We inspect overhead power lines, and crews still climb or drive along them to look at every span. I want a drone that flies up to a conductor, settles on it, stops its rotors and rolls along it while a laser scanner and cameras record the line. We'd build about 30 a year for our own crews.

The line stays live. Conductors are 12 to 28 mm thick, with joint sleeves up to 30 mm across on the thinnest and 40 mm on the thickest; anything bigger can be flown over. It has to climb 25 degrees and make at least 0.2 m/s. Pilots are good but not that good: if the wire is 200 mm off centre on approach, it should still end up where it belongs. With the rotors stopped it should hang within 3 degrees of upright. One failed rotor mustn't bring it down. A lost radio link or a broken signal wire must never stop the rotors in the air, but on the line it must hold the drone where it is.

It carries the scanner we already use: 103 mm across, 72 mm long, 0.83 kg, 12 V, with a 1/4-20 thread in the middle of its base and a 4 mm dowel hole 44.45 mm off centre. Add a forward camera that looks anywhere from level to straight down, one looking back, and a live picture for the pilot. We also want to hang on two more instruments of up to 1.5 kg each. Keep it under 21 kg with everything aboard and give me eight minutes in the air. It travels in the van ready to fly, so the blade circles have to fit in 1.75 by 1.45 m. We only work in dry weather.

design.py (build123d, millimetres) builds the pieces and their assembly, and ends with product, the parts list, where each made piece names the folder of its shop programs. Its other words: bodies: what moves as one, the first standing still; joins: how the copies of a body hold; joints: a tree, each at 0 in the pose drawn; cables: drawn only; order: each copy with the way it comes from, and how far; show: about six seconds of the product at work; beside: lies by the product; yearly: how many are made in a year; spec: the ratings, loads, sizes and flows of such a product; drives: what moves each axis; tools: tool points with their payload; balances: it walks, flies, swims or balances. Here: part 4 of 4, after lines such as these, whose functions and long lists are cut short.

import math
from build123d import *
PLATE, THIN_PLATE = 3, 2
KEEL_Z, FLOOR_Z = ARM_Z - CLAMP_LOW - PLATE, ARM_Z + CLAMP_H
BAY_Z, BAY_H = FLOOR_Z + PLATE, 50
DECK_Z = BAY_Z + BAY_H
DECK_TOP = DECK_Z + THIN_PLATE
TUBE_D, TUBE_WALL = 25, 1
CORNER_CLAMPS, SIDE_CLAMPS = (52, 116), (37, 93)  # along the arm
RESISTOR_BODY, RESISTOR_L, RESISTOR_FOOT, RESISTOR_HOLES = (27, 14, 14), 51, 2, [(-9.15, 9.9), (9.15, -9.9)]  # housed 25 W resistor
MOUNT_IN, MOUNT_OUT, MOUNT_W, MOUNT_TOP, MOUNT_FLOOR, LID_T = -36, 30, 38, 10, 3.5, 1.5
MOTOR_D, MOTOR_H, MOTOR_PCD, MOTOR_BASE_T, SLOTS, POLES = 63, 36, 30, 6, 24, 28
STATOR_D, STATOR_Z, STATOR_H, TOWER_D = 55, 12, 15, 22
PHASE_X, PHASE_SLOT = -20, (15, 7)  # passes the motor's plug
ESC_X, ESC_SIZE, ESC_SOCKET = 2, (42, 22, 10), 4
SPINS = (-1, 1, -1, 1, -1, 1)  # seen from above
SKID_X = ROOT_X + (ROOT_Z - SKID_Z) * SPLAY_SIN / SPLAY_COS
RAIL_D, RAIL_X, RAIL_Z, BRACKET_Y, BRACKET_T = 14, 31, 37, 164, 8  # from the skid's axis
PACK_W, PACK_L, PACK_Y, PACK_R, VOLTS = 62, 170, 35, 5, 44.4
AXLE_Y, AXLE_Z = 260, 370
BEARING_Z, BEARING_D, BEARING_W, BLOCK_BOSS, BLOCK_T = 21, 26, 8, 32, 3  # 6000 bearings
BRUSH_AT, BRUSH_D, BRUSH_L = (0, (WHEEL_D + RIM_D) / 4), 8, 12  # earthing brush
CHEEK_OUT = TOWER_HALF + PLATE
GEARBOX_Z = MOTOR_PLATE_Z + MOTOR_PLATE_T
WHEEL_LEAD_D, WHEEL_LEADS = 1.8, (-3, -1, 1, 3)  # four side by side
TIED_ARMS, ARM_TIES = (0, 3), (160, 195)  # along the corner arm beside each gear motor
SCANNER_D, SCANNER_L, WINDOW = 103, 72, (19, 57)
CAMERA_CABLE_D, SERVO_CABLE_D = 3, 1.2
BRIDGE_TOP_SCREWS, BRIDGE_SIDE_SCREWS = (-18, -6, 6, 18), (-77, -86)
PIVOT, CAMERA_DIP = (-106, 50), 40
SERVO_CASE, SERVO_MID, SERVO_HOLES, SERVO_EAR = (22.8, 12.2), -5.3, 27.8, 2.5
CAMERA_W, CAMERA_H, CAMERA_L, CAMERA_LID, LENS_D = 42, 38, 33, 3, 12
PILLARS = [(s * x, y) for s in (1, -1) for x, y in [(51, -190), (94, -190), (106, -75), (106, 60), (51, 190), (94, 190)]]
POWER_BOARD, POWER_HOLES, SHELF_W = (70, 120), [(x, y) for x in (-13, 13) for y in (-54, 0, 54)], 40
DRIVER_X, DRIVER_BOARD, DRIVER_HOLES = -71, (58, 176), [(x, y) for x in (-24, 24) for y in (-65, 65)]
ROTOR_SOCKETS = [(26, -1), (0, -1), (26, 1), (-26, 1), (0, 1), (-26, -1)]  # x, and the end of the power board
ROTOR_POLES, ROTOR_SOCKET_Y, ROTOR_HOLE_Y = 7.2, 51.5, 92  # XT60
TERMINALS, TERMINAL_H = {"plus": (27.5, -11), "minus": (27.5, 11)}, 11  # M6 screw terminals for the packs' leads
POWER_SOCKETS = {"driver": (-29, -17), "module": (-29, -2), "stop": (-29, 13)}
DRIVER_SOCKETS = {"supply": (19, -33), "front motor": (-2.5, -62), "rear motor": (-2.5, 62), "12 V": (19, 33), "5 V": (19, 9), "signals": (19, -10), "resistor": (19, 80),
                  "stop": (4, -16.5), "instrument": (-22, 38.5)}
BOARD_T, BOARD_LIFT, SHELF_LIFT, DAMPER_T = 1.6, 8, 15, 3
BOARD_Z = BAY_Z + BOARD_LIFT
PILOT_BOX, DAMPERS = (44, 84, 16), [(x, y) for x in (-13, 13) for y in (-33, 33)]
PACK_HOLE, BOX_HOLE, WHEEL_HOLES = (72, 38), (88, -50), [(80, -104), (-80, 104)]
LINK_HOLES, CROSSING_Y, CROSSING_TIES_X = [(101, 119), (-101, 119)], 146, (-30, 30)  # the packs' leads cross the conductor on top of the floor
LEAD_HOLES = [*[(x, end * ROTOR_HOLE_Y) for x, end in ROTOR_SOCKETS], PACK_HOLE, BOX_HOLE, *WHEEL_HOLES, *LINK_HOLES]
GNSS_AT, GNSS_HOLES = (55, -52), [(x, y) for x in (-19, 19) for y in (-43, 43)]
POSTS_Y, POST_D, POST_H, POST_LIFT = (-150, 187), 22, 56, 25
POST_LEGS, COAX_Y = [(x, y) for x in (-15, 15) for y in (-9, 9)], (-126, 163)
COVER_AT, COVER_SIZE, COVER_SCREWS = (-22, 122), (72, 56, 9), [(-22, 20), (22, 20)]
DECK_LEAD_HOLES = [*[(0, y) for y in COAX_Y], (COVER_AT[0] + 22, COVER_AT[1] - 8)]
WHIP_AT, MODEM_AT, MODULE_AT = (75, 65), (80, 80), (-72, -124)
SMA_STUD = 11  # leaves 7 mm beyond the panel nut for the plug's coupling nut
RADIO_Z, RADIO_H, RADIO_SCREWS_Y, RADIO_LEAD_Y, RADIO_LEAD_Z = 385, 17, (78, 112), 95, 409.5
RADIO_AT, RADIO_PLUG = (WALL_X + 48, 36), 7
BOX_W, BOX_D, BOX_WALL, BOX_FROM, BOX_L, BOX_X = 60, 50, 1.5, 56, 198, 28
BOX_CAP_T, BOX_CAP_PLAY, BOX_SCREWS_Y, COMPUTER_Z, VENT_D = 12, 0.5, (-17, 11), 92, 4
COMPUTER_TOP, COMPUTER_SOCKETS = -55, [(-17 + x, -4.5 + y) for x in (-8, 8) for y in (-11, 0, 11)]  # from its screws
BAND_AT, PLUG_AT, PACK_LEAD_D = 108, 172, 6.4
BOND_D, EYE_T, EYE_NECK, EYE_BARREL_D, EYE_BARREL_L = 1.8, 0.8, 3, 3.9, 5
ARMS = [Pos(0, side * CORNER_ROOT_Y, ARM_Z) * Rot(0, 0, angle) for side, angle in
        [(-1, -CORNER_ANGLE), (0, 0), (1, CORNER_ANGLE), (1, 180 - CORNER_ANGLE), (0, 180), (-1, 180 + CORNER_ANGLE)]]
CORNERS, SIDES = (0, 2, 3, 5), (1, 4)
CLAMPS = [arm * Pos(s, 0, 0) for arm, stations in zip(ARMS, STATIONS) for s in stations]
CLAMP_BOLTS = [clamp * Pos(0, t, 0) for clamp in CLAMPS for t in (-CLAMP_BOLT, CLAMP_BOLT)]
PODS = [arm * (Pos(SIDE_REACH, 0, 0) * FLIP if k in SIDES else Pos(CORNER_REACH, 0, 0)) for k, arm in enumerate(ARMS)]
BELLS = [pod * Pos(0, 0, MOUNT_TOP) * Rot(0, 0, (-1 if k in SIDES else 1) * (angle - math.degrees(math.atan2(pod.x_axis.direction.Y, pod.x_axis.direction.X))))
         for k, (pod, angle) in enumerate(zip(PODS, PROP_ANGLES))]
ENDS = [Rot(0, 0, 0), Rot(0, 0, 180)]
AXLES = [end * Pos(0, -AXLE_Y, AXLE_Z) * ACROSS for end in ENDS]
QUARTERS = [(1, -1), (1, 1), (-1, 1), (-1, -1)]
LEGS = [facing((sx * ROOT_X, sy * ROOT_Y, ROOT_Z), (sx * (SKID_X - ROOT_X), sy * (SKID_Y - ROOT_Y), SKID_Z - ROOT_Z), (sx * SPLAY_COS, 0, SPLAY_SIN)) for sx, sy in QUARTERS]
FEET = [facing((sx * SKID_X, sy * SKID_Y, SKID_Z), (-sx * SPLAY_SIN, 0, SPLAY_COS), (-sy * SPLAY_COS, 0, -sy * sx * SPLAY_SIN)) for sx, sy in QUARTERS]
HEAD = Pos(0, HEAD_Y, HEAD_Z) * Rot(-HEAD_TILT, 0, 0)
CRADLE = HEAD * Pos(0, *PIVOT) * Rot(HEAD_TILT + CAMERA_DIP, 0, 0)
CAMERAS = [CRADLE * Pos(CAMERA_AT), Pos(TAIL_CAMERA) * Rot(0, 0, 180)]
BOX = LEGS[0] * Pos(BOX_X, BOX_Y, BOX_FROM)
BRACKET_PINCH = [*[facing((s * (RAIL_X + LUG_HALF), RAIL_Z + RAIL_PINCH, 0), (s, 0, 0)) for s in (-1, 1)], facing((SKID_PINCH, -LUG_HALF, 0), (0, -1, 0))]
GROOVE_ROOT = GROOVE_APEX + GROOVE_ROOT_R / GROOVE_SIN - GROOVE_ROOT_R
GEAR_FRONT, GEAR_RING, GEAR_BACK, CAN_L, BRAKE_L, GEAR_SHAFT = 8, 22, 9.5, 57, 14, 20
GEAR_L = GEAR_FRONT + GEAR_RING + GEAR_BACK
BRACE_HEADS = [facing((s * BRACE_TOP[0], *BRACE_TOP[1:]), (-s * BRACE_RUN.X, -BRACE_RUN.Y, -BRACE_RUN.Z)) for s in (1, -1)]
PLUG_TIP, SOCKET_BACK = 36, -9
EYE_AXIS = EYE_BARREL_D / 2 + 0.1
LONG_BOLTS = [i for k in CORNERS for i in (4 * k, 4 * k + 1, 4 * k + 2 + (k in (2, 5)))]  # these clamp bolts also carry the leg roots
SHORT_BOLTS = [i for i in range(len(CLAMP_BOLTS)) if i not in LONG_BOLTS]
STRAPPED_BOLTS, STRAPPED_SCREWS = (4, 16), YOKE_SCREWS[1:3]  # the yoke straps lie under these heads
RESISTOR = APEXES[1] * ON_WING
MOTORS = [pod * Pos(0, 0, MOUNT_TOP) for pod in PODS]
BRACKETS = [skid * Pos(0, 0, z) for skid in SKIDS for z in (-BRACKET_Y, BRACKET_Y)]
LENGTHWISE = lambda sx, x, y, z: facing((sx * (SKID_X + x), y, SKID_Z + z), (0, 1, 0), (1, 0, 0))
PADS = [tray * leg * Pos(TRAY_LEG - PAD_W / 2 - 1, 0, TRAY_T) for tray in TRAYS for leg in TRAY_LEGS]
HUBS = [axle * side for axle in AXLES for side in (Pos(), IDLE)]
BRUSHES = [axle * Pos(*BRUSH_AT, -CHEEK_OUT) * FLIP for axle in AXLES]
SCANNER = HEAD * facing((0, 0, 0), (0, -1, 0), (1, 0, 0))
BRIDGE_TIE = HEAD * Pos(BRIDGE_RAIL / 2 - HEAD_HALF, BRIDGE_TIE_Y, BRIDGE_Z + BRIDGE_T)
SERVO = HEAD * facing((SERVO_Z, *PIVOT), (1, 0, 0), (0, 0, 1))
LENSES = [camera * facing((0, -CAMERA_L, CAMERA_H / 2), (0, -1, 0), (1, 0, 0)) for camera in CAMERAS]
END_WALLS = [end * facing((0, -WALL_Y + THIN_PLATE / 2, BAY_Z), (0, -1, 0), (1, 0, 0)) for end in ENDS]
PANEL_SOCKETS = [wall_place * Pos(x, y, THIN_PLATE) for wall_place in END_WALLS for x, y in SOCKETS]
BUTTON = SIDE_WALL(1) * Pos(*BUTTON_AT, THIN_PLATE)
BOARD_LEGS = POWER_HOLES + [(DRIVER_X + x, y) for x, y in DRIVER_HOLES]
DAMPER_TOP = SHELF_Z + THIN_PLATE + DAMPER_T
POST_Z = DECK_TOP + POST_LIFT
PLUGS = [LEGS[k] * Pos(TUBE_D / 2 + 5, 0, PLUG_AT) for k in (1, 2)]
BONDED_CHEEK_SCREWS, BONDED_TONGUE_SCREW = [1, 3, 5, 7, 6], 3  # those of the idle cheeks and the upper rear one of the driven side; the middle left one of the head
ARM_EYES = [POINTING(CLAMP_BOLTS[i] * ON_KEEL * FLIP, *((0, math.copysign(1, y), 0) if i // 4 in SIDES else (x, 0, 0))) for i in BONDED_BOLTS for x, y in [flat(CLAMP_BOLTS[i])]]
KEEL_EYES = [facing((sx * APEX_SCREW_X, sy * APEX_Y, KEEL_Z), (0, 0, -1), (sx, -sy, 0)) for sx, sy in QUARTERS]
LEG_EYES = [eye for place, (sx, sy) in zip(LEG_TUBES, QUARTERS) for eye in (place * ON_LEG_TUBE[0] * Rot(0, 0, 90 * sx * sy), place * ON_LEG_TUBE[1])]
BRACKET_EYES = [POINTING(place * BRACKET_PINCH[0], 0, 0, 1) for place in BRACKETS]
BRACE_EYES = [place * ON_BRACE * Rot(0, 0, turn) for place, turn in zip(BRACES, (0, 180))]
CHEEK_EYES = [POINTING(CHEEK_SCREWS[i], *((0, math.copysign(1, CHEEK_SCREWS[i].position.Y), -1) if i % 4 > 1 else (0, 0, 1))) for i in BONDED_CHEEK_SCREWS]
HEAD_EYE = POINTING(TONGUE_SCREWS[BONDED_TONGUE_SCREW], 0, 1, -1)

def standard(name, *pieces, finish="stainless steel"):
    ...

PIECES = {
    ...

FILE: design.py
    # Every screw in a metal thread that has no lock nut is set with medium-strength thread locker
    **standard("ISO4026 M3x6", "Set screw", finish="blackened steel"),
    **standard("ISO4762 M2x5", "Servo screw"),
    **standard("ISO4762 M2x6", "Horn screw"),
    **standard("ISO4762 M2.5x8", "Camera lid screw"),
    **standard("ISO4762 M2.5x10", "Collar screw"),
    **standard("ISO4762 M3x10", "Bracket screw"),
    **standard("ISO4762 M3x12", "Inner bracket screw"),
    **standard("ISO4762 M3x16", "Propeller screw"),
    **standard("ISO4017 M3x45", "Clamp bolt"),
    **standard("ISO4017 M3x55", "Long clamp bolt"),
    **standard("ISO7380 M2.5x6", "Lid screw"),
    **standard("ISO7380 M3x6", "Board leg screw", "Board screw", "Shelf screw"),
    **standard("ISO7380 M3x8", "Spacer screw", "Stay screw", "Gearbox screw", "Side plate screw", "Camera screw", "Computer screw", "Post leg screw", "Post plate screw", "Resistor screw"),
    **standard("ISO7380 M3x10", "Head screw"),
    **standard("ISO7380 M3x12", "Block screw", "Bridge screw", "Arm screw"),
    **standard("ISO7380 M3x25", "Shoe bolt"),
    **standard("ISO7380 M3x30", "Upright shoe bolt"),
    **standard("ISO4762 M3x40", "Root bolt", "Foot bolt"),
    **standard("ISO7380 M4x8", "Motor screw", "Foot screw"),
    **standard("ISO7380 M4x10", "Truss screw", "Cheek screw", "Deck screw", "Floor screw", "Keel screw"),
    **standard("TAPPING 2.9x9.5", "Clip screw", "Radio screw", "Box screw"),
    **standard("TAPPING 2.9x13", "Cap screw", "Tail screw"),
}


def named(piece, numbers):
    return [f"{piece}-{n}" for n in numbers]


def batch(piece, k, size):
    """The k-th batch, from 0, of that many copies."""
    return named(piece, range(k * size + 1, (k + 1) * size + 1))


def spot(place, x=0, y=0, z=0):
    return [round(v, 3) for v in (place * Pos(x, y, z)).position]


def way(place, x=0, y=0, z=1):
    return [round(v, 5) for v in ((place * Pos(x, y, z)).position - place.position).normalized()]


def put(copies, toward, travel):
    return {"put": [copies] if isinstance(copies, str) else copies, "from": list(toward), "travel": travel}


def one_by_one(copies, places, travel):
    """Screws and pads, each along its own axis."""
    return [put(copy, way(place), travel) for copy, place in zip(copies, places)]


def aside(name, first, *steps):
    return {"group": name, "steps": [{"put": [first] if isinstance(first, str) else first}, *steps]}


def tied(*copies):
    return [{"put": [copy], "in_place": "tied"} for copy in copies]


ABOVE, BELOW, RIGHT, LEFT, AHEAD, BEHIND = (0, 0, 1), (0, 0, -1), (1, 0, 0), (-1, 0, 0), (0, -1, 0), (0, 1, 0)
ARM_TUBES = ["Corner arm-1", "Side arm-1", "Corner arm-2", "Corner arm-3", "Side arm-2", "Corner arm-4"]
PROPELLERS = [f"{'CCW' if spin > 0 else 'CW'} propeller-{k // 2 + 1}" for k, spin in enumerate(SPINS)]
ROOTS = ["Right leg root-1", "Left leg root-2", "Right leg root-2", "Left leg root-1"]
STUDS = [f"Long clamp bolt-{LONG_BOLTS.index(i) + 1}" if i in LONG_BOLTS else f"Clamp bolt-{SHORT_BOLTS.index(i) + 1}" for i in range(len(CLAMP_BOLTS))]
GROUND_COPIES = ["Transmitter-1", *batch("Gimbal", 0, 2), "Display-1", *batch("Dial", 0, 2), *batch("Knob", 0, 2), *batch("Toggle", 0, 4), *batch("Trim", 0, 4),
                 "Port cover-1", *batch("Aerial", 0, 2), "Monitor arm-1", "Monitor-1", "Hood-1"]


def arm_steps(k):
    """The rivet holes of collar and tube meet in one place only."""
    n, pod = k + 1, PODS[k]
    out, back, inward = way(pod), way(pod, z=-1), way(pod, -1, 0, 0)
    clip = [put(f"Arm clip-{SIDES.index(k) + 1}", inward, 110)] if k in SIDES else []
    return [aside(f"lid {n}", f"Mount lid-{n}", put(f"Speed controller-{n}", out, 10)),
            aside(f"arm {n}", f"Motor mount-{n}",
                  put([f"Motor base-{n}", f"Motor stator-{n}", *batch("Motor bearing", k, 2), f"Motor bell-{n}"], out, 15), put(batch("Motor screw", k, 4), back, 30),
                  put(ARM_TUBES[k], inward, 30), put(batch("Collar screw", k, 4), out, 25), put(f"Collar rivet-{2 * k + 1}", out, 12), put(f"Collar rivet-{2 * k + 2}", back, 12),
                  *clip, put(f"Tube bush-{n}", inward, 10), put(f"@lid {n}", back, 25), put(batch("Lid screw", k, 4), back, 12))]


def side_steps(side):
    """A skid with its rails, feet, leg tubes and roots."""
    n, legs = side + 1, (2 * side, 2 * side + 1)
    front, rear = (2, 3)[side], (1, 4)[side]
    steps = [put(f"Rail bracket-{front}", AHEAD, 50), put([f"Inner rail-{n}", f"Outer rail-{n}"], BEHIND, 30)]
    steps += [put("Trim weight-1", BEHIND, 80), put("Trim screw-1", LEFT, 20)] if side else []
    steps += [put(f"Rail bracket-{rear}", BEHIND, 50)]
    steps += one_by_one(batch("Bracket screw", side, 4), [place * at for place in BRACKETS[2 * side:2 * side + 2] for at in BRACKET_PINCH[1:]], 14)
    steps += [put(batch(piece, side, 2), way(BRACKET_EYES[2 * side]), 14) for piece in ("Bracket terminal", "Inner bracket screw")]
    groups = []
    for k in legs:
        up, out, end = way(LEGS[k], z=-1), way(LEGS[k], 1, 0, 0), (0, QUARTERS[k][1], 0)
        groups += [aside(f"foot {k + 1}", f"Foot-{k + 1}", put(batch("Foot insert", k, 2), end, 10)),
                   aside(f"leg {k + 1}", f"Leg tube-{k + 1}", *[put(batch(piece, k, 2), way(LEG_EYES[2 * k]), 12) for piece in ("Leg terminal", "Leg rivet")])]
        steps += [put(f"@foot {k + 1}", end, 40), put(f"@leg {k + 1}", up, 45), put(ROOTS[k], up, 50),
                  put([f"Root bolt-{k + 1}", *batch("Foot bolt", k, 2)], [-v for v in out], 45), put([f"Root nut-{k + 1}", *batch("Foot nut", k, 2)], out, 10)]
    return [*groups, aside(f"side frame {n}", f"Skid-{n}", *steps)]


def drive_steps(k):
    """The bearings are pressed on the bare axle by their inner rings; the cheeks slide on, and off again for service."""
    n, axle = k + 1, AXLES[k]
    out, back = way(axle), way(axle, z=-1)
    bearing = lambda i, toward: put([f"Bearing outer ring-{i}", f"Bearing inner ring-{i}"], toward, 25)
    gear_motor = [f"{piece}-{n}" for piece in ("Gearbox front", "Gearbox ring", "Gearbox back", "Drive motor", "Drive brake", "Drive shaft")]
    return [aside(f"driven cheek {n}", f"Bearing block-{2 * k + 1}", put(f"Cheek-{n}", back, 15),
                  put(batch("Motor stay", k, 3), out, 10), put(batch("Block screw", k, 3), back, 16)),
            aside(f"cap {n}", f"Sensor cap-{n}", put(f"Distance sensor-{n}", out, 10)),
            aside(f"idle cheek {n}", f"Bearing block-{2 * k + 2}", put(f"Idle cheek-{n}", out, 15), put(f"@cap {n}", back, 10), put(batch("Cap screw", k, 3), out, 16),
                  put(f"Earthing brush-{n}", back, 10), put(f"Wave washer-{n}", out, 15)),
            aside(f"gear motor {n}", gear_motor, put(f"Motor plate-{n}", back, 25), put(batch("Gearbox screw", k, 4), back, 12)),
            aside(f"wheel {n}", f"Wheel-{n}", put(f"Tread-{n}", out, 30)),  # the tread is moulded in the groove
            aside(f"wheel drive {n}", f"Axle-{n}", put(f"Axle magnet-{n}", back, 8), put(f"Key-{n}", way(axle, 1, 0, 0), 8),
                  put(f"@wheel {n}", out, 65), put(f"Axle ring-{n}", out, 35), bearing(2 * k + 1, out), bearing(2 * k + 2, back),
                  put(f"@idle cheek {n}", back, 15), put(f"Cheek spacer-{n}", way(axle, -1, 0, 0), 25),
                  put(f"@driven cheek {n}", out, 25), put(f"Spacer screw-{2 * k + 1}", out, 12), put(f"Spacer screw-{2 * k + 2}", back, 12),
                  put([*batch("Coupling hub", k, 2), f"Coupling spider-{n}"], out, 35), put(f"@gear motor {n}", out, 25), put(batch("Stay screw", k, 3), out, 12),
                  put(f"Set screw-{2 * k + 1}", way(axle, 1, 0, 0), 10), put(f"Set screw-{2 * k + 2}", way(axle, 0, 1, 0), 10)),
            put(f"@wheel drive {n}", way(axle, -1, 0, 0), 40),
            *[put(f"Cheek terminal-{j + 1}", way(CHEEK_EYES[j]), 8) for j, i in enumerate(BONDED_CHEEK_SCREWS) if i // 4 == k],
            put(batch("Cheek screw", k, 4)[0::2], out, 14), put(batch("Cheek screw", k, 4)[1::2], back, 14)]


def camera_steps(k):
    n, ahead = k + 1, way(LENSES[k])
    return [aside(f"camera {n}", f"Camera housing-{n}", put(f"Grommet-{n}", way(CAMERAS[k], 0, 1, 0), 10), put(f"Camera module-{n}", ahead, 25), put(f"Lens ring-{n}", ahead, 10),
                  put(f"Camera lid-{n}", ahead, 10), put(batch("Camera lid screw", k, 4), ahead, 12))]


def wall_steps(k):
    out = way(END_WALLS[k])
    return [aside(f"end wall {k + 1}", f"End wall-{k + 1}", put(batch("Panel socket", k, 3), out, 14), put(batch("Panel nut", k, 3), [-v for v in out], 12)),
            put(f"@end wall {k + 1}", ABOVE, 70)]


ORDER = [
    *[step for k in range(6) for step in arm_steps(k)],
    *side_steps(0), *side_steps(1),
    aside("rear apex", "Apex block-2", put("Brake resistor-1", AHEAD, 10), put(batch("Resistor screw", 0, 2), AHEAD, 12)),
    *[aside(f"yoke {k + 1}", f"Yoke-{k + 1}", put(batch("Yoke dowel", k, 2), BELOW, 16)) for k in (0, 1)],
    # The frame grows on the floor, which a jig holds upside down until the nuts are tight.
    {"put": ["Floor-1"]},
    put(batch("Pillar", 0, len(PILLARS)) + batch("Board leg", 0, len(BOARD_LEGS)) + batch("Floor grommet", 0, len(LEAD_HOLES)) + batch("Yoke strap", 0, len(STRAPPED_BOLTS)), ABOVE, 10),
    put(batch("Pillar screw", 0, len(PILLARS)) + batch("Board leg screw", 0, len(BOARD_LEGS)), BELOW, 18),
    *[step for k in range(len(CLAMPS)) for step in (put(f"Upper clamp-{k + 1}", BELOW, 20), put(STUDS[2 * k:2 * k + 2], ABOVE, 60))],
    *[step for k, bar in enumerate(("Apex block-1", "@rear apex", "@yoke 1", "@yoke 2")) for step in (put(bar, BELOW, 60), put(batch("Floor screw", k, 2), ABOVE, 14))],
    # An arm is laid into the open upper halves, with its hole on the peg of its screw; the lower halves close on it.
    put(batch("Arm screw", 0, len(ARMS)), ABOVE, 16),
    *[step for k in range(len(ARMS)) for step in (put(f"@arm {k + 1}", BELOW, 60), put(batch("Lower clamp", k, 2), BELOW, 40))], put(batch("Clip screw", 0, 4), ABOVE, 14),
    # The keels ride on the lower halves. Their screws into the apex blocks go in last, when all nuts are drawn up.
    put(batch("Keel", 0, 2), BELOW, 25), put(batch("Arm terminal", 0, len(ARM_EYES)), BELOW, 10), put(batch("Clamp nut", 0, len(SHORT_BOLTS)), BELOW, 14),
    *[step for k in (0, 1) for step in (put(f"@side frame {k + 1}", BELOW, 20), *[put(batch(piece, k, 6), BELOW, 18) for piece in ("Root sleeve", "Root washer", "Sleeve nut")])],
    *[put(batch(piece, 0, len(KEEL_EYES)), BELOW, 14) for piece in ("Keel terminal", "Keel screw")],
    *[step for k, (sx, sy) in enumerate(QUARTERS) for step in (put(f"Truss plate-{k + 1}", (0, sy, 0), 10), put(batch("Truss screw", k, 2) + batch("Foot screw", k, 2), (0, sy, 0), 14))],
    *drive_steps(0), *drive_steps(1),
    put(["Power board-1", "Driver board-1", "Telemetry radio-1", "Power module-1"], ABOVE, 60), put(batch("Board screw", 0, 4) + batch("Shelf leg", 0, len(POWER_HOLES)), ABOVE, 20),
    put("Shelf-1", ABOVE, 40), put(batch("Shelf screw", 0, len(POWER_HOLES)) + batch("Damper", 0, 4), ABOVE, 20), put("Flight controller-1", ABOVE, 35),
    *tied(*batch("Floor tie", 0, len(CROSSING_TIES_X)), *batch("Arm tie", 0, len(TIED_ARMS) * len(ARM_TIES))), *wall_steps(0), *wall_steps(1),
    aside("right wall", "Right wall-1", put(["Arming button-1", "Radio bracket-1", "Bay grommet-4"], RIGHT, 22), put(["Panel nut-7", *batch("Radio screw", 0, 2)], LEFT, 22), put("Video transmitter-1", ABOVE, 80)),
    put("@right wall", ABOVE, 110), put("Left wall-1", ABOVE, 70),
    *[aside(f"post {k + 1}", f"Post plate-{k + 1}", put(f"GNSS antenna-{k + 1}", ABOVE, 12), put(f"Antenna nut-{k + 1}", BELOW, 10)) for k in (0, 1)],
    aside("deck", "Deck-1", put("GNSS receiver-1", BELOW, 10), put(["Command receiver-1", "Whip antenna-1", *batch("Post leg", 0, 8), *batch("Bay grommet", 0, 3)], ABOVE, 14), put("Receiver cover-1", ABOVE, 14),
          put([*batch("Receiver screw", 0, 4), *batch("Cover screw", 0, 2), *batch("Post leg screw", 0, 8), "Antenna nut-3"], BELOW, 24),
          put([*named("Deck nut", range(len(PILLARS) + 1, len(PILLARS) + 5)), *batch("Cover nut", 0, 2)], ABOVE, 16),
          put("@post 1", ABOVE, 14), put("@post 2", ABOVE, 14), put(batch("Post plate screw", 0, 8), ABOVE, 10)),
    put("@deck", ABOVE, 30), put(batch("Deck nut", 0, len(PILLARS)) + batch("Deck screw", 0, 2), ABOVE, 14),
    *camera_steps(0), *camera_steps(1),
    aside("camera tilt", "Servo plate-1", put(["Servo case-1", "Servo output-1"], LEFT, 20), put(batch("Servo screw", 0, 2), LEFT, 10),
          put("Camera cradle-1", RIGHT, 10), put("Horn screw-1", RIGHT, 50), put("@camera 1", way(CRADLE), 10), put(batch("Camera screw", 0, 2), way(CRADLE, z=-1), 12),
          put(["Bridge-1", *batch("Head spacer", 0, 2)], RIGHT, 10), put(batch("Side plate screw", 1, 4), LEFT, 12),
          put("Pivot bush-1", RIGHT, 10), put("Pivot plate-1", RIGHT, 10), put(batch("Side plate screw", 0, 4), RIGHT, 12)),
    aside("head", "Scanner bracket-1", put("Scanner pin-1", way(SCANNER), 15), put(["Scanner-1", "Scanner window-1"], way(SCANNER), 10), put("Scanner screw-1", way(SCANNER, z=-1), 16),
          put("@camera tilt", way(HEAD), 90), put(batch("Bridge screw", 0, len(BRIDGE_TOP_SCREWS)), way(HEAD), 16)),
    put("@head", ABOVE, 30), put("Head terminal-1", LEFT, 8), put(batch("Head screw", 0, 6)[0::2], RIGHT, 14), put(batch("Head screw", 0, 6)[1::2], LEFT, 14), *tied("Bridge tie-1"),
    *[aside(f"brace {k + 1}", f"Brace-{k + 1}", *[put(f"{piece}-{k + 1}", way(BRACE_EYES[k]), 12) for piece in ("Brace terminal", "Brace rivet")]) for k in (0, 1)],
    aside("tail", "Tail bracket-1", put("@camera 2", ABOVE, 10), put(batch("Camera screw", 1, 2), BELOW, 75),
          *[step for k in (0, 1) for step in (put(f"@brace {k + 1}", way(BRACE_HEADS[k]), 35), put(f"Brace shoe-{k + 1}", BELOW, 25))]),
    put("@tail", (0, 1, 0), 80), put(batch("Tail screw", 0, 6)[0::2], LEFT, 16), put(batch("Tail screw", 0, 6)[1::2], RIGHT, 16),
    put("Shoe bolt-1", RIGHT, 27), put("Shoe nut-1", LEFT, 8), put("Shoe bolt-2", LEFT, 27), put("Shoe nut-2", RIGHT, 8),
    put(batch("Upright shoe bolt", 0, 2), BELOW, 31), put(batch("Upright shoe nut", 0, 2), ABOVE, 8),
    aside("top cap", "Top cap-1", put("Box grommet-1", way(BOX, z=-1), 8)),
    aside("computer box", "Box shell-1", put("Computer-1", way(BOX), 170), put("@top cap", way(BOX, z=-1), 16), put("Bottom cap-1", way(BOX), 16),
          put(batch("Box screw", 0, 4) + batch("Computer screw", 0, 2), way(BOX, 1, 0, 0), 12)),
    put("@computer box", way(BOX, 0, -1, 0), 30), *tied(*batch("Box tie", 0, 2), "Lower box tie-1"),
    *[step for k in (0, 1) for step in (
        aside(f"tray {k + 1}", f"Battery tray-{k + 1}", *one_by_one(batch("Battery pad", k, 2), PADS[2 * k:2 * k + 2], 3)), put(f"@tray {k + 1}", ABOVE, 40), *tied(*batch("Tray tie", k, 4)),
        put([f"Battery-{k + 1}", f"Battery end-{k + 1}"], ABOVE, 40), put(f"Battery plug-{k + 1}", way(PLUGS[k], 1, 0, 0), 15),
        *tied(*batch("Battery strap", k, 2), f"Plug tie-{k + 1}", f"Lead band-{k + 1}"))],
    *[step for k, bell in enumerate(BELLS) for step in (put(PROPELLERS[k], way(bell), 15), put(f"Propeller plate-{k + 1}", way(bell), 8), put(batch("Propeller screw", k, 2), way(bell), 18))],
    {"put": GROUND_COPIES, "from": list(ABOVE), "travel": 10},
]

JOINS = [
    *[[clamp, ARM_TUBES[k], "clamp"] for k in range(6) for half in ("Lower clamp", "Upper clamp") for clamp in batch(half, k, 2)],
    *[[f"Tube bush-{k + 1}", ARM_TUBES[k], "press"] for k in range(6)],
    *[[f"Motor mount-{k + 1}", ARM_TUBES[k], "clamp"] for k in range(6)],
    *[[f"Speed controller-{n}", f"Mount lid-{n}", "glue"] for n in range(1, 7)],  # by heat-conducting tape
    *[[insert, f"Foot-{k + 1}", "press"] for k in range(4) for insert in batch("Foot insert", k, 2)],  # knurled inserts are melted in
    *[[bracket, f"{tube_name}-{k + 1}", "clamp"] for k in (0, 1) for bracket in batch("Rail bracket", k, 2) for tube_name in ("Skid", "Inner rail", "Outer rail")],
    *[join for k, n in enumerate((1, 2)) for join in (
        *[[pad_name, f"Battery tray-{n}", "glue"] for pad_name in batch("Battery pad", k, 2)], [f"Battery end-{n}", f"Battery-{n}", "glue"],
        *[[strap_name, f"{held}-{n}", "tie"] for strap_name in batch("Battery strap", k, 2) for held in ("Battery", "Battery tray", "Outer rail")],
        [f"Plug tie-{n}", f"Battery plug-{n}", "tie"], [f"Plug tie-{n}", f"Leg tube-{n + 1}", "tie"], [f"Lead band-{n}", f"Leg tube-{n + 1}", "tie"],
        [f"Brace-{n}", "Tail bracket-1", "glue"], [f"Brace-{n}", f"Brace shoe-{n}", "glue"],
        [f"Tread-{n}", f"Wheel-{n}", "overmould"], [f"Axle magnet-{n}", f"Axle-{n}", "glue"], [f"Distance sensor-{n}", f"Sensor cap-{n}", "glue"],
        [f"Grommet-{n}", f"Camera housing-{n}", "press"], [f"Earthing brush-{n}", f"Idle cheek-{n}", "glue"],
        *[[f"Bearing inner ring-{i}", f"Axle-{n}", "press"] for i in (2 * k + 1, 2 * k + 2)])],
    *[[tie, *held] for k, rail in enumerate(("Outer rail-1", "Inner rail-1", "Inner rail-2", "Outer rail-2")) for tie in batch("Tray tie", k, 2)
      for held in ((f"Battery tray-{k // 2 + 1}", "linked"), (rail, "tie"))],
    *[[name, "Floor-1", "press"] for name in batch("Floor grommet", 0, len(LEAD_HOLES))],  # rubber grommets are held by their lips
    *[[name, "Deck-1", "press"] for name in batch("Bay grommet", 0, 3)], ["Bay grommet-4", "Right wall-1", "press"], ["Box grommet-1", "Top cap-1", "press"],
    *[[tie, *held] for tie in (*batch("Box tie", 0, 2), "Lower box tie-1") for held in (("Box shell-1", "linked"), ("Leg tube-1", "tie"))],
    *[[damper_name, held, "glue"] for damper_name in batch("Damper", 0, 4) for held in ("Shelf-1", "Flight controller-1")],
    ["Telemetry radio-1", "Floor-1", "glue"], ["Power module-1", "Floor-1", "glue"], ["Command receiver-1", "Deck-1", "glue"], ["Video transmitter-1", "Radio bracket-1", "glue"],  # by foam tape
    *[[dowel, f"Yoke-{k + 1}", "press"] for k in (0, 1) for dowel in batch("Yoke dowel", k, 2)],
    *[[tie, "Floor-1", "linked"] for tie in batch("Floor tie", 0, len(CROSSING_TIES_X))],
    *[[tie, ARM_TUBES[arm], "tie"] for k, arm in enumerate(TIED_ARMS) for tie in batch("Arm tie", k, len(ARM_TIES))], ["Bridge tie-1", "Bridge-1", "tie"],
    ["Scanner pin-1", "Scanner bracket-1", "press"], ["Pivot bush-1", "Pivot plate-1", "press"],
]

BODIES = {
    "frame": ["Floor-1"],
    **{f"rotor {k + 1}": [f"Motor bell-{k + 1}", PROPELLERS[k], f"Propeller plate-{k + 1}", *batch("Propeller screw", k, 2)] for k in range(6)},
    **{name: [*[f"{piece}-{k + 1}" for piece in ("Axle", "Wheel", "Tread", "Key", "Axle ring", "Axle magnet", "Coupling spider", "Drive shaft")],
              *batch("Bearing inner ring", k, 2), *batch("Coupling hub", k, 2), *batch("Set screw", k, 2)] for k, name in enumerate(("front wheel", "rear wheel"))},
    "camera": ["Camera cradle-1", "Servo output-1", "Horn screw-1", "Camera housing-1", "Camera lid-1", "Camera module-1", "Lens ring-1", "Grommet-1", *batch("Camera lid screw", 0, 4), *batch("Camera screw", 0, 2)],
}


def curve(d, colour, points):
    """A cable on the frame through points, each with its direction."""
    return {"d": d, "finish": f"{colour} rubber", "through": [["frame", [round(v, 2) for v in p], [round(v, 3) for v in Vector(t).normalized()]] for p, t in points]}


def lead(d, colour, *corners):
    """A cable on the frame along straight runs, with a round bend at each corner."""
    corners = [Vector(*corner) for corner in corners]
    runs = [(b - a).normalized() for a, b in zip(corners, corners[1:])]
    points = [(corners[0], runs[0])]
    for corner, before, after in zip(corners[1:], runs, runs[1:]):
        reach = max(3.2 * d * math.tan(math.radians(before.get_angle(after) / 2)), d)
        points += [(corner - before * reach, before), (corner + after * reach, after)]
    return curve(d, colour, [*points, (corners[-1], runs[-1])])


PILOT_Z, PILOT_END, PILOT_SIDE = DAMPER_TOP + PILOT_BOX[2] / 2, PILOT_BOX[1] / 2 - 2, PILOT_BOX[0] / 2 - 2
BOARD_TOP = BOARD_Z + BOARD_T
CONTACT_Z = BOARD_TOP + 4.2  # of the rotors' sockets
ARM_RUN_Z = 370  # the side arms' leads lie in the yokes' windows, above the conductor's channel
FLOOR_RUN_Z, PACK_ARCH_Z, TERMINAL_Z = BAY_Z + PACK_LEAD_D / 2, 407, BOARD_TOP + TERMINAL_H


def at_driver(socket, high=0, shift=0, along=0):
    x, y = DRIVER_SOCKETS[socket]
    return DRIVER_X + x + along, y + shift, BOARD_TOP + high


def at_power(socket, high=0, shift=0):
    x, y = POWER_SOCKETS[socket]
    return x, y + shift, BOARD_TOP + high


def outside(socket, reach=0):
    return spot(PANEL_SOCKETS[socket], z=PLUG_TIP + reach)


def inside(socket, reach=0):
    return spot(PANEL_SOCKETS[socket], z=SOCKET_BACK - reach)

def arm_leads(k):
    """Power and signal from the bay through the tube; the motor's three leads have a spare loop in the tube, and plug into the controller."""
    arm, pod, over, (x, end) = ARMS[k], PODS[k], -1 if k in SIDES else 1, ROTOR_SOCKETS[k]
    esc_end, esc_mid, hole_y = ESC_X - ESC_SIZE[0] / 2, LID_T - MOUNT_TOP + ESC_SIZE[2] / 2, end * ROTOR_HOLE_Y
    leads = []
    for pole, colour in ((1, "red"), (-1, "black")):
        pin_x = x - pole * end * ROTOR_POLES / 2
        side = -pole if k in SIDES else math.copysign(1, (pin_x - x) * way(arm, 0, 1, 0)[0])
        start = [spot(pod, along, over * side * 7, -3) for along in (esc_end, -100)]
        if k in SIDES:
            turn = [spot(arm, 60, side * 3, 4), spot(arm, 28, side * 3, 4), (pin_x, spot(arm, 0, side * 3)[1], ARM_RUN_Z), (pin_x, hole_y + 2 * end, ARM_RUN_Z)]
        else:
            turn = [spot(arm, 60, side * 3, 0), spot(arm, 24, side * 3, 0)]
        leads.append(lead(3.4, colour, *start, *turn, (pin_x, hole_y - end * (-2 if k in SIDES else 2), CONTACT_Z), (pin_x, end * ROTOR_SOCKET_Y, CONTACT_Z)))
    turn = [spot(arm, 28, 0, 6), (0, 0, ARM_RUN_Z + 2), (0, hole_y + 5 * end, ARM_RUN_Z + 2)] if k in SIDES else [spot(arm, 28, 0, 5)]
    leads.append(lead(1.6, "white", spot(pod, esc_end, 7, 0.5), spot(pod, -100, 7, 0.5), spot(arm, 70, 0, 5), *turn, (x, hole_y + 5 * end, CONTACT_Z), (x, hole_y + 5 * end, PILOT_Z),
                      (x / 6, end * 56, PILOT_Z), (x / 6, end * PILOT_END, PILOT_Z)))
    down, up, inward, outward = way(pod, z=-1), way(pod), way(pod, -1, 0, 0), way(pod, 1, 0, 0)
    loop = [(PHASE_X + 1, MOUNT_TOP + STATOR_Z - 3, down), (PHASE_X + 1, 12, down), (PHASE_X - 7.5, 3.5, inward), (-62, 3.5, inward), (-78, 8, inward), (-86, 0, down),
            (-78, -8, outward), (-62, esc_mid, outward), (esc_end + ESC_SOCKET, esc_mid, outward)]
    return leads + [curve(2.6, "black", [(spot(pod, along, y, z), heading) for along, z, heading in loop]) for y in (-3, 0, 3)]


def pack_leads(k):
    """From a pack to its plug on the rear leg."""
    sx, leg, plug = (1, -1)[k], LEGS[k + 1], PLUGS[k]
    leads = []
    for side, colour in ((1, "red"), (-1, "black")):
        t, out = sx * side * PACK_LEAD_D / 2, SKID_X + 6 * side
        bow = [((out - 8, 146 - t, 128), (-0.25, 0.2, 1)), ((out - 26, 152 - t, 170), (-0.7, 0.15, 0.7)), ((out - 58, 160 - t, 181), (-1, 0.2, -0.05))]
        if (k, colour) == (0, "red"):  # its slack is hooked round the brace
            bow = [((out, 160, 128), (0, 0.8, 0.6)), ((290, 214, 159), (0, 1, 0.05)), ((274, 237, 144), (-1, 0, -0.9)), ((256, 216, 130), (-0.15, -1, 0.05)), ((232, 176, 156), (-0.7, -0.4, 0.6))]
        bow = [((sx * p[0], *p[1:]), (sx * d[0], *d[1:])) for p, d in [((out, PACK_Y + PACK_L / 2, 104), (0, 1, 0)), *bow]]
        if k == 1:  # these two lie along the leg
            bow[1:] = [(spot(leg, 19, -t, 265), way(leg, z=-1))]
        leads.append(curve(PACK_LEAD_D, colour, [*bow, (spot(plug, 0, -t, 21), way(plug, z=-1))]))
    return leads


def up_the_leg(k, side, leaves=82):
    t, leg = (-1, 1)[k] * side * PACK_LEAD_D / 2, LEGS[k + 1]
    return [spot(PLUGS[k], 0, t, -21), *[spot(leg, (TUBE_D + PACK_LEAD_D) / 2, t, z) for z in (BAND_AT + 15, leaves)]]


def into_bay(k, lane, shift=0):
    """Up beside the keel, through a grommet, and down on to the floor, in the lane behind (1) or ahead of (-1) the middle of its ties."""
    sx, (x, y) = (1, -1)[k], LINK_HOLES[k]
    x, y = x + sx * shift / 4, y + shift
    return [(x, y, 344), (x, y, PACK_ARCH_Z), (sx * 44, CROSSING_Y + lane * PACK_LEAD_D / 2, FLOOR_RUN_Z)]


def at_terminal(pole, x):
    end_x, end_y = TERMINALS[pole]
    return [(x, end_y, TERMINAL_Z), (end_x + 5, end_y, TERMINAL_Z)]


def from_eye(eye, d=3, reach=8):
    """Straight out of a ring terminal's barrel."""
    return [spot(eye, d + EYE_NECK + EYE_BARREL_L + along, 0, EYE_AXIS) for along in (0, reach)]


def bond(start, *rest):
    """From one terminal by some corners to another."""
    return lead(BOND_D, "green", *start, *rest[:-1], *reversed(rest[-1]))


def bonding_leads(k):
    """In each quarter: apex block to corner arm, corner arm to side arm, apex block to leg tube, and leg tube to rail bracket."""
    (sx, sy), apex, corner, z = QUARTERS[k], from_eye(KEEL_EYES[k], 4), from_eye(ARM_EYES[2 * k]), KEEL_Z - EYE_AXIS
    clear = corner[1][0]
    bracket = min(BRACKET_EYES, key=lambda eye: (eye.position - FEET[k].position).length)
    return [bond(apex, (clear, sy * 162, z), corner), bond(corner, (clear, sy * 126, z), (sx * SIDE_CLAMPS[1], sy * 70, z), from_eye(ARM_EYES[2 * k + 1])),
            bond(apex, from_eye(LEG_EYES[2 * k])), bond(from_eye(LEG_EYES[2 * k + 1]), (sx * 233, sy * (BRACKET_Y + 2), 80), from_eye(bracket, reach=10))]


def wheel_leads(k):
    """Red and blue feed the motor, yellow and black its brake. Green joins brush, apex block and the screens of all leads."""
    end, socket, hole = ENDS[k], ("front motor", "rear motor")[k], WHEEL_HOLES[k]
    brake, cap = GEARBOX_Z + GEAR_L + CAN_L + BRAKE_L / 2, spot(HUBS[2 * k + 1], z=CHEEK_OUT + BLOCK_T + 4)
    leads = []
    for t, colour in zip(WHEEL_LEADS, ("red", "blue", "yellow", "black")):
        on_arm = [spot(ARMS[TIED_ARMS[k]], along + t / 2, t, (TUBE_D + WHEEL_LEAD_D) / 2) for along in (ARM_TIES[-1] + 10, ARM_TIES[0] - 10)]
        run = [spot(end, brake + t, 14 - AXLE_Y, AXLE_Z + 8.5), *on_arm, spot(end, 118 + t, -140, 375), spot(end, 110 + t, -104 + t, 368)]
        rise = [(hole[0], spot(end, 0, -104 + t)[1], z) for z in (368, 412)]
        across = [] if k else [(40, -112 + t, 412), (at_driver(socket)[0] + 1.25 * t, -112 + t, 412)]
        leads.append(lead(WHEEL_LEAD_D, colour, *run, *rise, *across, at_driver(socket, 412 - BOARD_TOP, along=1.25 * t), at_driver(socket, along=1.25 * t)))
    return leads + [lead(3.5, "black", cap, spot(end, -68, -AXLE_Y, AXLE_Z), outside(3 * k + 2, 31), outside(3 * k + 2)),
                    lead(3.5, "white", inside(3 * k + 2), inside(3 * k + 2, 25), spot(end, -12, -70, PILOT_Z), spot(end, -12, -PILOT_END, PILOT_Z)),
                    lead(1.6, "red", at_driver("5 V", 0, 4 * k - 2), at_driver("5 V", 14, 4 * k - 2), spot(end, 58 * (2 * k - 1), -96, 406), inside(3 * k + 2, 14), inside(3 * k + 2)),
                    bond([spot(BRUSHES[k], z=BRUSH_L + along) for along in (0, 11)], from_eye(CHEEK_EYES[2 * k + 1], 4)),
                    bond(from_eye(CHEEK_EYES[2 * k], 4), spot(end, -44, -179, 414), [spot(PANEL_SOCKETS[3 * k + 2], 7.5, 0, 1)])]


def to_computer(n, d, colour, *start):
    """Six leads share a hole of the floor and the grommet of the box, and each has its socket on the computer."""
    u, v = [(-1.8, -3.2), (-3.6, 0), (-1.8, 3.2), (1.8, -3.2), (3.6, 0), (1.8, 3.2)][n]
    (x, y), (end_x, end_y) = BOX_HOLE, COMPUTER_SOCKETS[n]
    return lead(d, colour, *start, (x + u, y + v, 402 + 2 * n), (x + u, y + v, 358 + u), (129 + u, -84 + v, 344 + u), spot(BOX, u, v, -16), spot(BOX, u, v, 9),
                spot(BOX, BOX_W / 2 - BOX_WALL + end_x, end_y, COMPUTER_Z + COMPUTER_TOP - 6), spot(BOX, BOX_W / 2 - BOX_WALL + end_x, end_y, COMPUTER_Z + COMPUTER_TOP + 2))


def resistor_lead(side, *run):
    """Over the keel and the corner arm, clear of the conductor's channel, and up with the rear wheel's leads."""
    end, x, y, over = side * RESISTOR_L / 2, WHEEL_HOLES[1][0] + 5 - side, WHEEL_HOLES[1][1], FLOOR_Z - 2.7
    return lead(1.6, "black", spot(RESISTOR, end, 0, RESISTOR_BODY[2] / 2), *run, (-60 - side, 150, over), (-68 - side, 127, over), (x, y + 9, 371), (x, y, 371), (x, y, 403 - side),
                at_driver("resistor", 403 - side - BOARD_TOP, 1.25 * side), at_driver("resistor", 0, 1.25 * side))


CAMERA_LEAD = lead(CAMERA_CABLE_D, "black", *[spot(BRIDGE_TIE, 0, y, CAMERA_CABLE_D / 2) for y in (-20, 7)], spot(HEAD, 0, 24, 64.5), (34, -240, 462), outside(0, 26), outside(0))
CAMERA_LEAD["through"][:0] = [*[["camera", spot(CAMERAS[0], 0, y, CAMERA_H / 2), way(CAMERAS[0], 0, 1, 0)] for y in (-16, 2)],
                              ["frame", spot(HEAD, 15, -96, 72), way(HEAD, 0, 1, 0)]]  # the loop ahead of the tie takes up the camera's tilt
RECEIVER_DROP = [(COVER_AT[0] + 14, COVER_AT[1] - 8, DECK_TOP + 4), (*DECK_LEAD_HOLES[2], DECK_TOP + 4), (*DECK_LEAD_HOLES[2], 424)]

# Supply rails
#   44.4 V: 45 A in hover, 129 A at full thrust, 161 A while all rotors run up. Two packs in series, through the red plugs (200 A, 8 AWG), to the power board's
#     screw terminals. Each pack has a 200 A fuse inside, which blows only on a short; each branch has its own. The series link and the minus lead rise beside the keels and cross inside the bay,
#     tied to the floor, which lies between them and the conductor.
#     Rotors 1 to 6: a 40 A fuse, a MOSFET, an XT60 socket, a 14 AWG pair and a controller that is set to 29 A and 5600 rpm: 21 A at full thrust, 26 A at most.
#     Throttle and telemetry go on a white, opto-isolated lead from the flight controller.
#   24 V, 4 A: step-down on the driver board, which lies behind a 7 A fuse. Wheels: one 3.6 A H-bridge each, limited to 1.9 A. Their spring-applied brakes lift only
#     while this rail is up and the flight controller asks. Downhill, a chopper turns what the motors give back into the 22 ohm resistor on the rear apex block.
#   12 V, 3 A: step-down on the driver board, with 2 A for scanner, computer, cameras and video transmitter. The instrument socket in the rear wall has a plug of its own
#     on the board, behind an electronic fuse of 1 A.
#   5 V, twice 3 A: the flight controller, which feeds radios and satellite receiver, has two supplies: the power module, behind a 2 A fuse of its own, and a step-down
#     on the driver board. Servo and distance sensors, outside the bay, hang on a branch of the second with a resettable fuse.
#   Data: scanner and both cameras go to the computer, which records them and sends one camera's signal to the video transmitter. Its lead to the flight controller
#     carries commands, time pulse, position, attitude and distance one way, and the conductor's place the other.
#   Leads to sensors, radios, computer and button have several cores or a screen and are drawn as one line
#   Stop, past the flight controller: the arming button and the command receiver each have one lead to the power board and one to the driver board.
#     Rotors: their MOSFETs are held on from the power board itself. They drop only when a stop contact shuts and stays shut, the receiver's for 1 s on the pilot's command,
#     the button's for 0.2 s. An open lead, a chattering contact, a lost link or a dead receiver leaves them running.
#     Wheels: the 24 V rail is up and the brakes can lift only while the button's second pole and the receiver's run contact are shut, and a watchdog hears the flight
#     controller's pulses on its signal lead. The run contact opens on the pilot's stop, on a lost link and without supply. Either red plug cuts everything.
#   Bonding: tread, rim and brush take the line's potential to each apex block, and green leads take it on to arms, leg tubes, rail brackets, braces and scanner head.
#     The bare cheeks take it to bearing blocks and gear motors, straps on the floor to the yokes, and a brass-tipped screw to the trim weight.
#     Apex blocks, clamps, yokes, bearing blocks, arms, motor mounts, leg tubes, skids, rail brackets, rails, trays and the computer box join through faces and threads that are masked from the anodising; camera housings and scanner also by their leads' screens.
CABLES = [
    *[cable for k in range(6) for cable in arm_leads(k)],
    *[cable for k in (0, 1) for cable in pack_leads(k) + wheel_leads(k)],
    lead(PACK_LEAD_D, "red", *up_the_leg(0, 1, 94), (135, 146, 296), (PACK_HOLE[0], PACK_HOLE[1] + 26, 350), (PACK_HOLE[0], PACK_HOLE[1] - 18, TERMINAL_Z), *at_terminal("plus", PACK_HOLE[0])),
    lead(PACK_LEAD_D, "black", *up_the_leg(0, -1), *into_bay(0, 1), *reversed(into_bay(1, 1, 3.4)), *reversed(up_the_leg(1, 1))),
    lead(PACK_LEAD_D, "black", *up_the_leg(1, -1), *into_bay(1, -1, -3.4), *[(59.5, y, FLOOR_RUN_Z) for y in (CROSSING_Y - PACK_LEAD_D / 2, 62)], *at_terminal("minus", 55)),
    *[cable for k in range(4) for cable in bonding_leads(k)],
    *[bond(from_eye(BRACE_EYES[k]), (sx * 36, 290, 414), (sx * 35, 256, 418), from_eye(CHEEK_EYES[3 + k], 4)) for k, sx in enumerate((1, -1))],
    bond(from_eye(HEAD_EYE), from_eye(CHEEK_EYES[1], 4)),
    *[lead(2.4, colour, at_power("driver", 0, t), at_power("driver", 19, t), at_driver("supply", 19, t), at_driver("supply", 0, t)) for colour, t in (("red", 2.5), ("black", -2.5))],
    *[lead(1.6, colour, at_power("module", 0, t), at_power("module", 12, t), (-39 + t, -12, 404), (-39 + t, -92, 404), (MODULE_AT[0] + 6 + t, -94, 404), (MODULE_AT[0] + 6 + t, MODULE_AT[1] + 16, BAY_Z + 12))
      for colour, t in (("red", 1.25), ("black", -1.25))],
    lead(2, "red", (MODULE_AT[0], MODULE_AT[1] - 14, BAY_Z + 12), (MODULE_AT[0], MODULE_AT[1] - 14, 416), (-36, -70, PILOT_Z), (-36, -24, PILOT_Z), (-PILOT_SIDE, -24, PILOT_Z)),
    *[lead(2, colour, at_driver(socket), at_driver(socket, PILOT_Z - BOARD_TOP), (-PILOT_SIDE, DRIVER_SOCKETS[socket][1], PILOT_Z)) for socket, colour in (("5 V", "red"), ("signals", "white"))],
    resistor_lead(-1, (-25, 194, 366), (-27, 181, 371)),
    resistor_lead(1, (-90, 194, 365), (-88, 182, 370), (-62, 176, 374)),
    to_computer(0, 2, "yellow", inside(0), inside(0, 30), (96, -100, 402)),
    to_computer(1, 3.5, "black", inside(1), inside(1, 20), (92, -120, 410)),
    to_computer(2, 2, "yellow", inside(5), inside(5, 14), (96, 130, 406)),
    to_computer(3, 2, "yellow", (RADIO_AT[0], RADIO_AT[1] + 24 + RADIO_PLUG, RADIO_LEAD_Z), (RADIO_AT[0], RADIO_LEAD_Y, RADIO_LEAD_Z), (98, RADIO_LEAD_Y, RADIO_LEAD_Z)),
    to_computer(4, 3, "white", (PILOT_SIDE, -8, PILOT_Z), (40, -8, PILOT_Z), (60, -24, 412)),
    to_computer(5, 2.4, "red", at_driver("12 V"), at_driver("12 V", 22), (-50, 74, 414), (56, 74, 414), (92, 30, 412)),
    lead(2, "red", at_driver("12 V", 0, 3), at_driver("12 V", 33, 3), (-52, -110, 425), (62, -130, 419), inside(1, 10), inside(1)),
    lead(5, "black", spot(SCANNER, SCANNER_D / 2 + 7, 0, 9), spot(SCANNER, 80, 0, 9), (80, -244, 462), outside(1, 28), outside(1)),
    CAMERA_LEAD,
    lead(SERVO_CABLE_D, "orange", spot(SERVO, SERVO_MID, -SERVO_CASE[1] / 2, -11), spot(SERVO, SERVO_MID, -26, -11), spot(HEAD, -26, -66, 64),
         *[spot(BRIDGE_TIE, -2, y, SERVO_CABLE_D / 2) for y in (-42, 7)], spot(HEAD, -29, 12, 62.6), outside(2, 16), outside(2)),
    lead(CAMERA_CABLE_D, "black", spot(CAMERAS[1], 0, -16, CAMERA_H / 2), spot(CAMERAS[1], 0, 24, CAMERA_H / 2), (62, 258, 452), outside(5, 24), outside(5)),
    lead(2, "red", at_driver("instrument"), at_driver("instrument", 20), (-88, 142, 413), inside(3, 9), inside(3)),
    lead(1.6, "red", at_driver("12 V", 0, -3), at_driver("12 V", 18, -3), (-46, 78, 410), (88, 84, 404), (100, RADIO_LEAD_Y - 1, RADIO_LEAD_Z), (RADIO_AT[0] - 5, RADIO_LEAD_Y - 1, RADIO_LEAD_Z), (RADIO_AT[0] - 5, RADIO_AT[1] + 24 + RADIO_PLUG, RADIO_LEAD_Z)),
    lead(2, "white", inside(4), inside(4, 25), (-8, 76, PILOT_Z), (-8, PILOT_END, PILOT_Z)),
    lead(2, "black", spot(BUTTON, z=-18), spot(BUTTON, z=-26), (60, -76, 406), (-25, -70, 410), at_power("stop", 17, -2.5), at_power("stop", 0, -2.5)),
    lead(2, "black", spot(BUTTON, 2, 0, -18), spot(BUTTON, 2, 0, -26), (60, -79, 406), at_driver("stop", 16, -56, 9), at_driver("stop", 16, -24, -2.5), at_driver("stop", 16, 0, -2.5), at_driver("stop", 0, 0, -2.5)),
    lead(3.5, "white", (MODEM_AT[0], MODEM_AT[1] - 22, BAY_Z + 12), (MODEM_AT[0], MODEM_AT[1] - 22, 408), (46, 52, 410), (42, 24, PILOT_Z), (PILOT_SIDE, 24, PILOT_Z)),
    # What hangs on the deck has a loop of slack, so that the deck lifts and tilts far enough to reach the plugs.
    lead(1.8, "black", (MODEM_AT[0], MODEM_AT[1] + 20, BAY_Z + 12), (MODEM_AT[0], MODEM_AT[1] + 20, 412), (44, 112, 412), (44, 88, 417), (*WHIP_AT, 416), (*WHIP_AT, DECK_TOP - SMA_STUD)),
    lead(3.5, "white", (GNSS_AT[0] - 12, GNSS_AT[1] + 33, DECK_Z - 7), (GNSS_AT[0] - 12, -2, DECK_Z - 7), (98, -2, 425), (98, 44, 423), (62, 44, 422), (44, 8, PILOT_Z), (PILOT_SIDE, 8, PILOT_Z)),
    lead(1.6, "white", *RECEIVER_DROP, (20, 156, 422), (52, 140, 422), (8, 60, PILOT_Z), (8, PILOT_END, PILOT_Z)),
    lead(1.6, "black", *RECEIVER_DROP, (-20, 156, 424), (-44, 130, 424), at_power("stop", 28, 2.5), at_power("stop", 0, 2.5)),
    lead(1.6, "black", *RECEIVER_DROP, (-26, 150, 422), (-64, 118, 424), at_driver("stop", 30, 0, 2.5), at_driver("stop", 0, 0, 2.5)),
    *[lead(1.8, "black", (0, post_y, POST_Z + THIN_PLATE - SMA_STUD), (0, post_y, 443), (0, y, 443), (0, y, 424), (GNSS_AT[0], y / 2 + (GNSS_AT[1] + math.copysign(60, y)) / 2, 424),
           (GNSS_AT[0], GNSS_AT[1] + math.copysign(35, y), 424)) for post_y, y in zip(POSTS_Y, COAX_Y)],
]

WHEELS = ("front wheel", "rear wheel")
WHEEL_RATED, WHEEL_PEAK = 1.5, 2.1  # N m at 1.4 A and at the bridge's limit; the pair climbs 25 degrees at about 0.3 m/s, and each brake holds 3 N m
ROTOR_RPM, THRUST, TAKE_OFF = 5600, 56, 184  # the controllers' limit; N of one rotor there, at 1.26 N m, and of the craft with both instruments
SPIN = lambda turns: {f"rotor {k + 1}": 360 * turns * spin for k, spin in enumerate(SPINS)}

product = {
    "name": "Line-inspection hexacopter",
    "yearly": 30,
    "pieces": PIECES,
    "bodies": BODIES,
    "joins": JOINS,
    "joints": [
        *[{"name": f"rotor {k + 1}", "type": "hinge", "on": "frame", "moves": f"rotor {k + 1}", "at": spot(place, z=MOTOR_H / 2), "axis": [0, 0, 1]} for k, place in enumerate(MOTORS)],
        *[{"name": name, "type": "hinge", "on": "frame", "moves": name, "at": spot(place), "axis": [1, 0, 0]} for name, place in zip(WHEELS, AXLES)],
        {"name": "camera tilt", "type": "hinge", "on": "frame", "moves": "camera", "at": spot(CRADLE), "axis": [1, 0, 0], "range": [-CAMERA_DIP, 90 - CAMERA_DIP]},
    ],
    "drives": [
        *[{"joint": f"rotor {n}", "by": [f"Motor base-{n}", f"Motor bell-{n}"], "rated": 0.9, "peak": 1.6, "speed": ROTOR_RPM * 6, "brake": False} for n in range(1, 7)],
        *[{"joint": name, "by": [f"Gearbox front-{k + 1}", f"Drive shaft-{k + 1}"], "rated": WHEEL_RATED, "peak": WHEEL_PEAK, "speed": 110 * 6, "brake": True} for k, name in enumerate(WHEELS)],
        {"joint": "camera tilt", "by": ["Servo case-1", "Servo output-1"], "rated": 0.06, "peak": 0.18, "speed": 400, "brake": False},
    ],
    # Instruments ride on the rails ahead of the packs, where they steady the craft on the wire. They go in pairs of equal weight, or one with its dummy.
    "tools": [{"on": f"Outer rail-{k + 1}", "at": spot(LENGTHWISE(sx, RAIL_X, -110, RAIL_Z)), "payload_kg": 1.5} for k, sx in enumerate((1, -1))],
    "balances": True,
    "beside": GROUND_COPIES,
    "cables": CABLES,
    "order": ORDER,
    "show": [
        {"move": {**SPIN(5), "camera tilt": -CAMERA_DIP}, "seconds": 2.5, "steady": True},
        {"move": {**SPIN(6), "camera tilt": 90 - CAMERA_DIP}, "seconds": 1},
        {"move": {"front wheel": 900, "rear wheel": 900, "camera tilt": 0}, "seconds": 2.5, "steady": True},
    ],
    "spec": {"grams": 16300, "volts": VOLTS, "watts": 2000,
             "loads": [*[{"on": f"Motor mount-{k + 1}", "newtons": THRUST, "way": list(ABOVE), "at": spot(PODS[k])} for k in (0, 1)],
                       {"on": "Wheel-1", "newtons": TAKE_OFF, "way": list(ABOVE), "at": [0, -AXLE_Y, AXLE_Z - GROOVE_ROOT]},
                       {"joint": "front wheel", "newton_metres": WHEEL_PEAK}]},
}
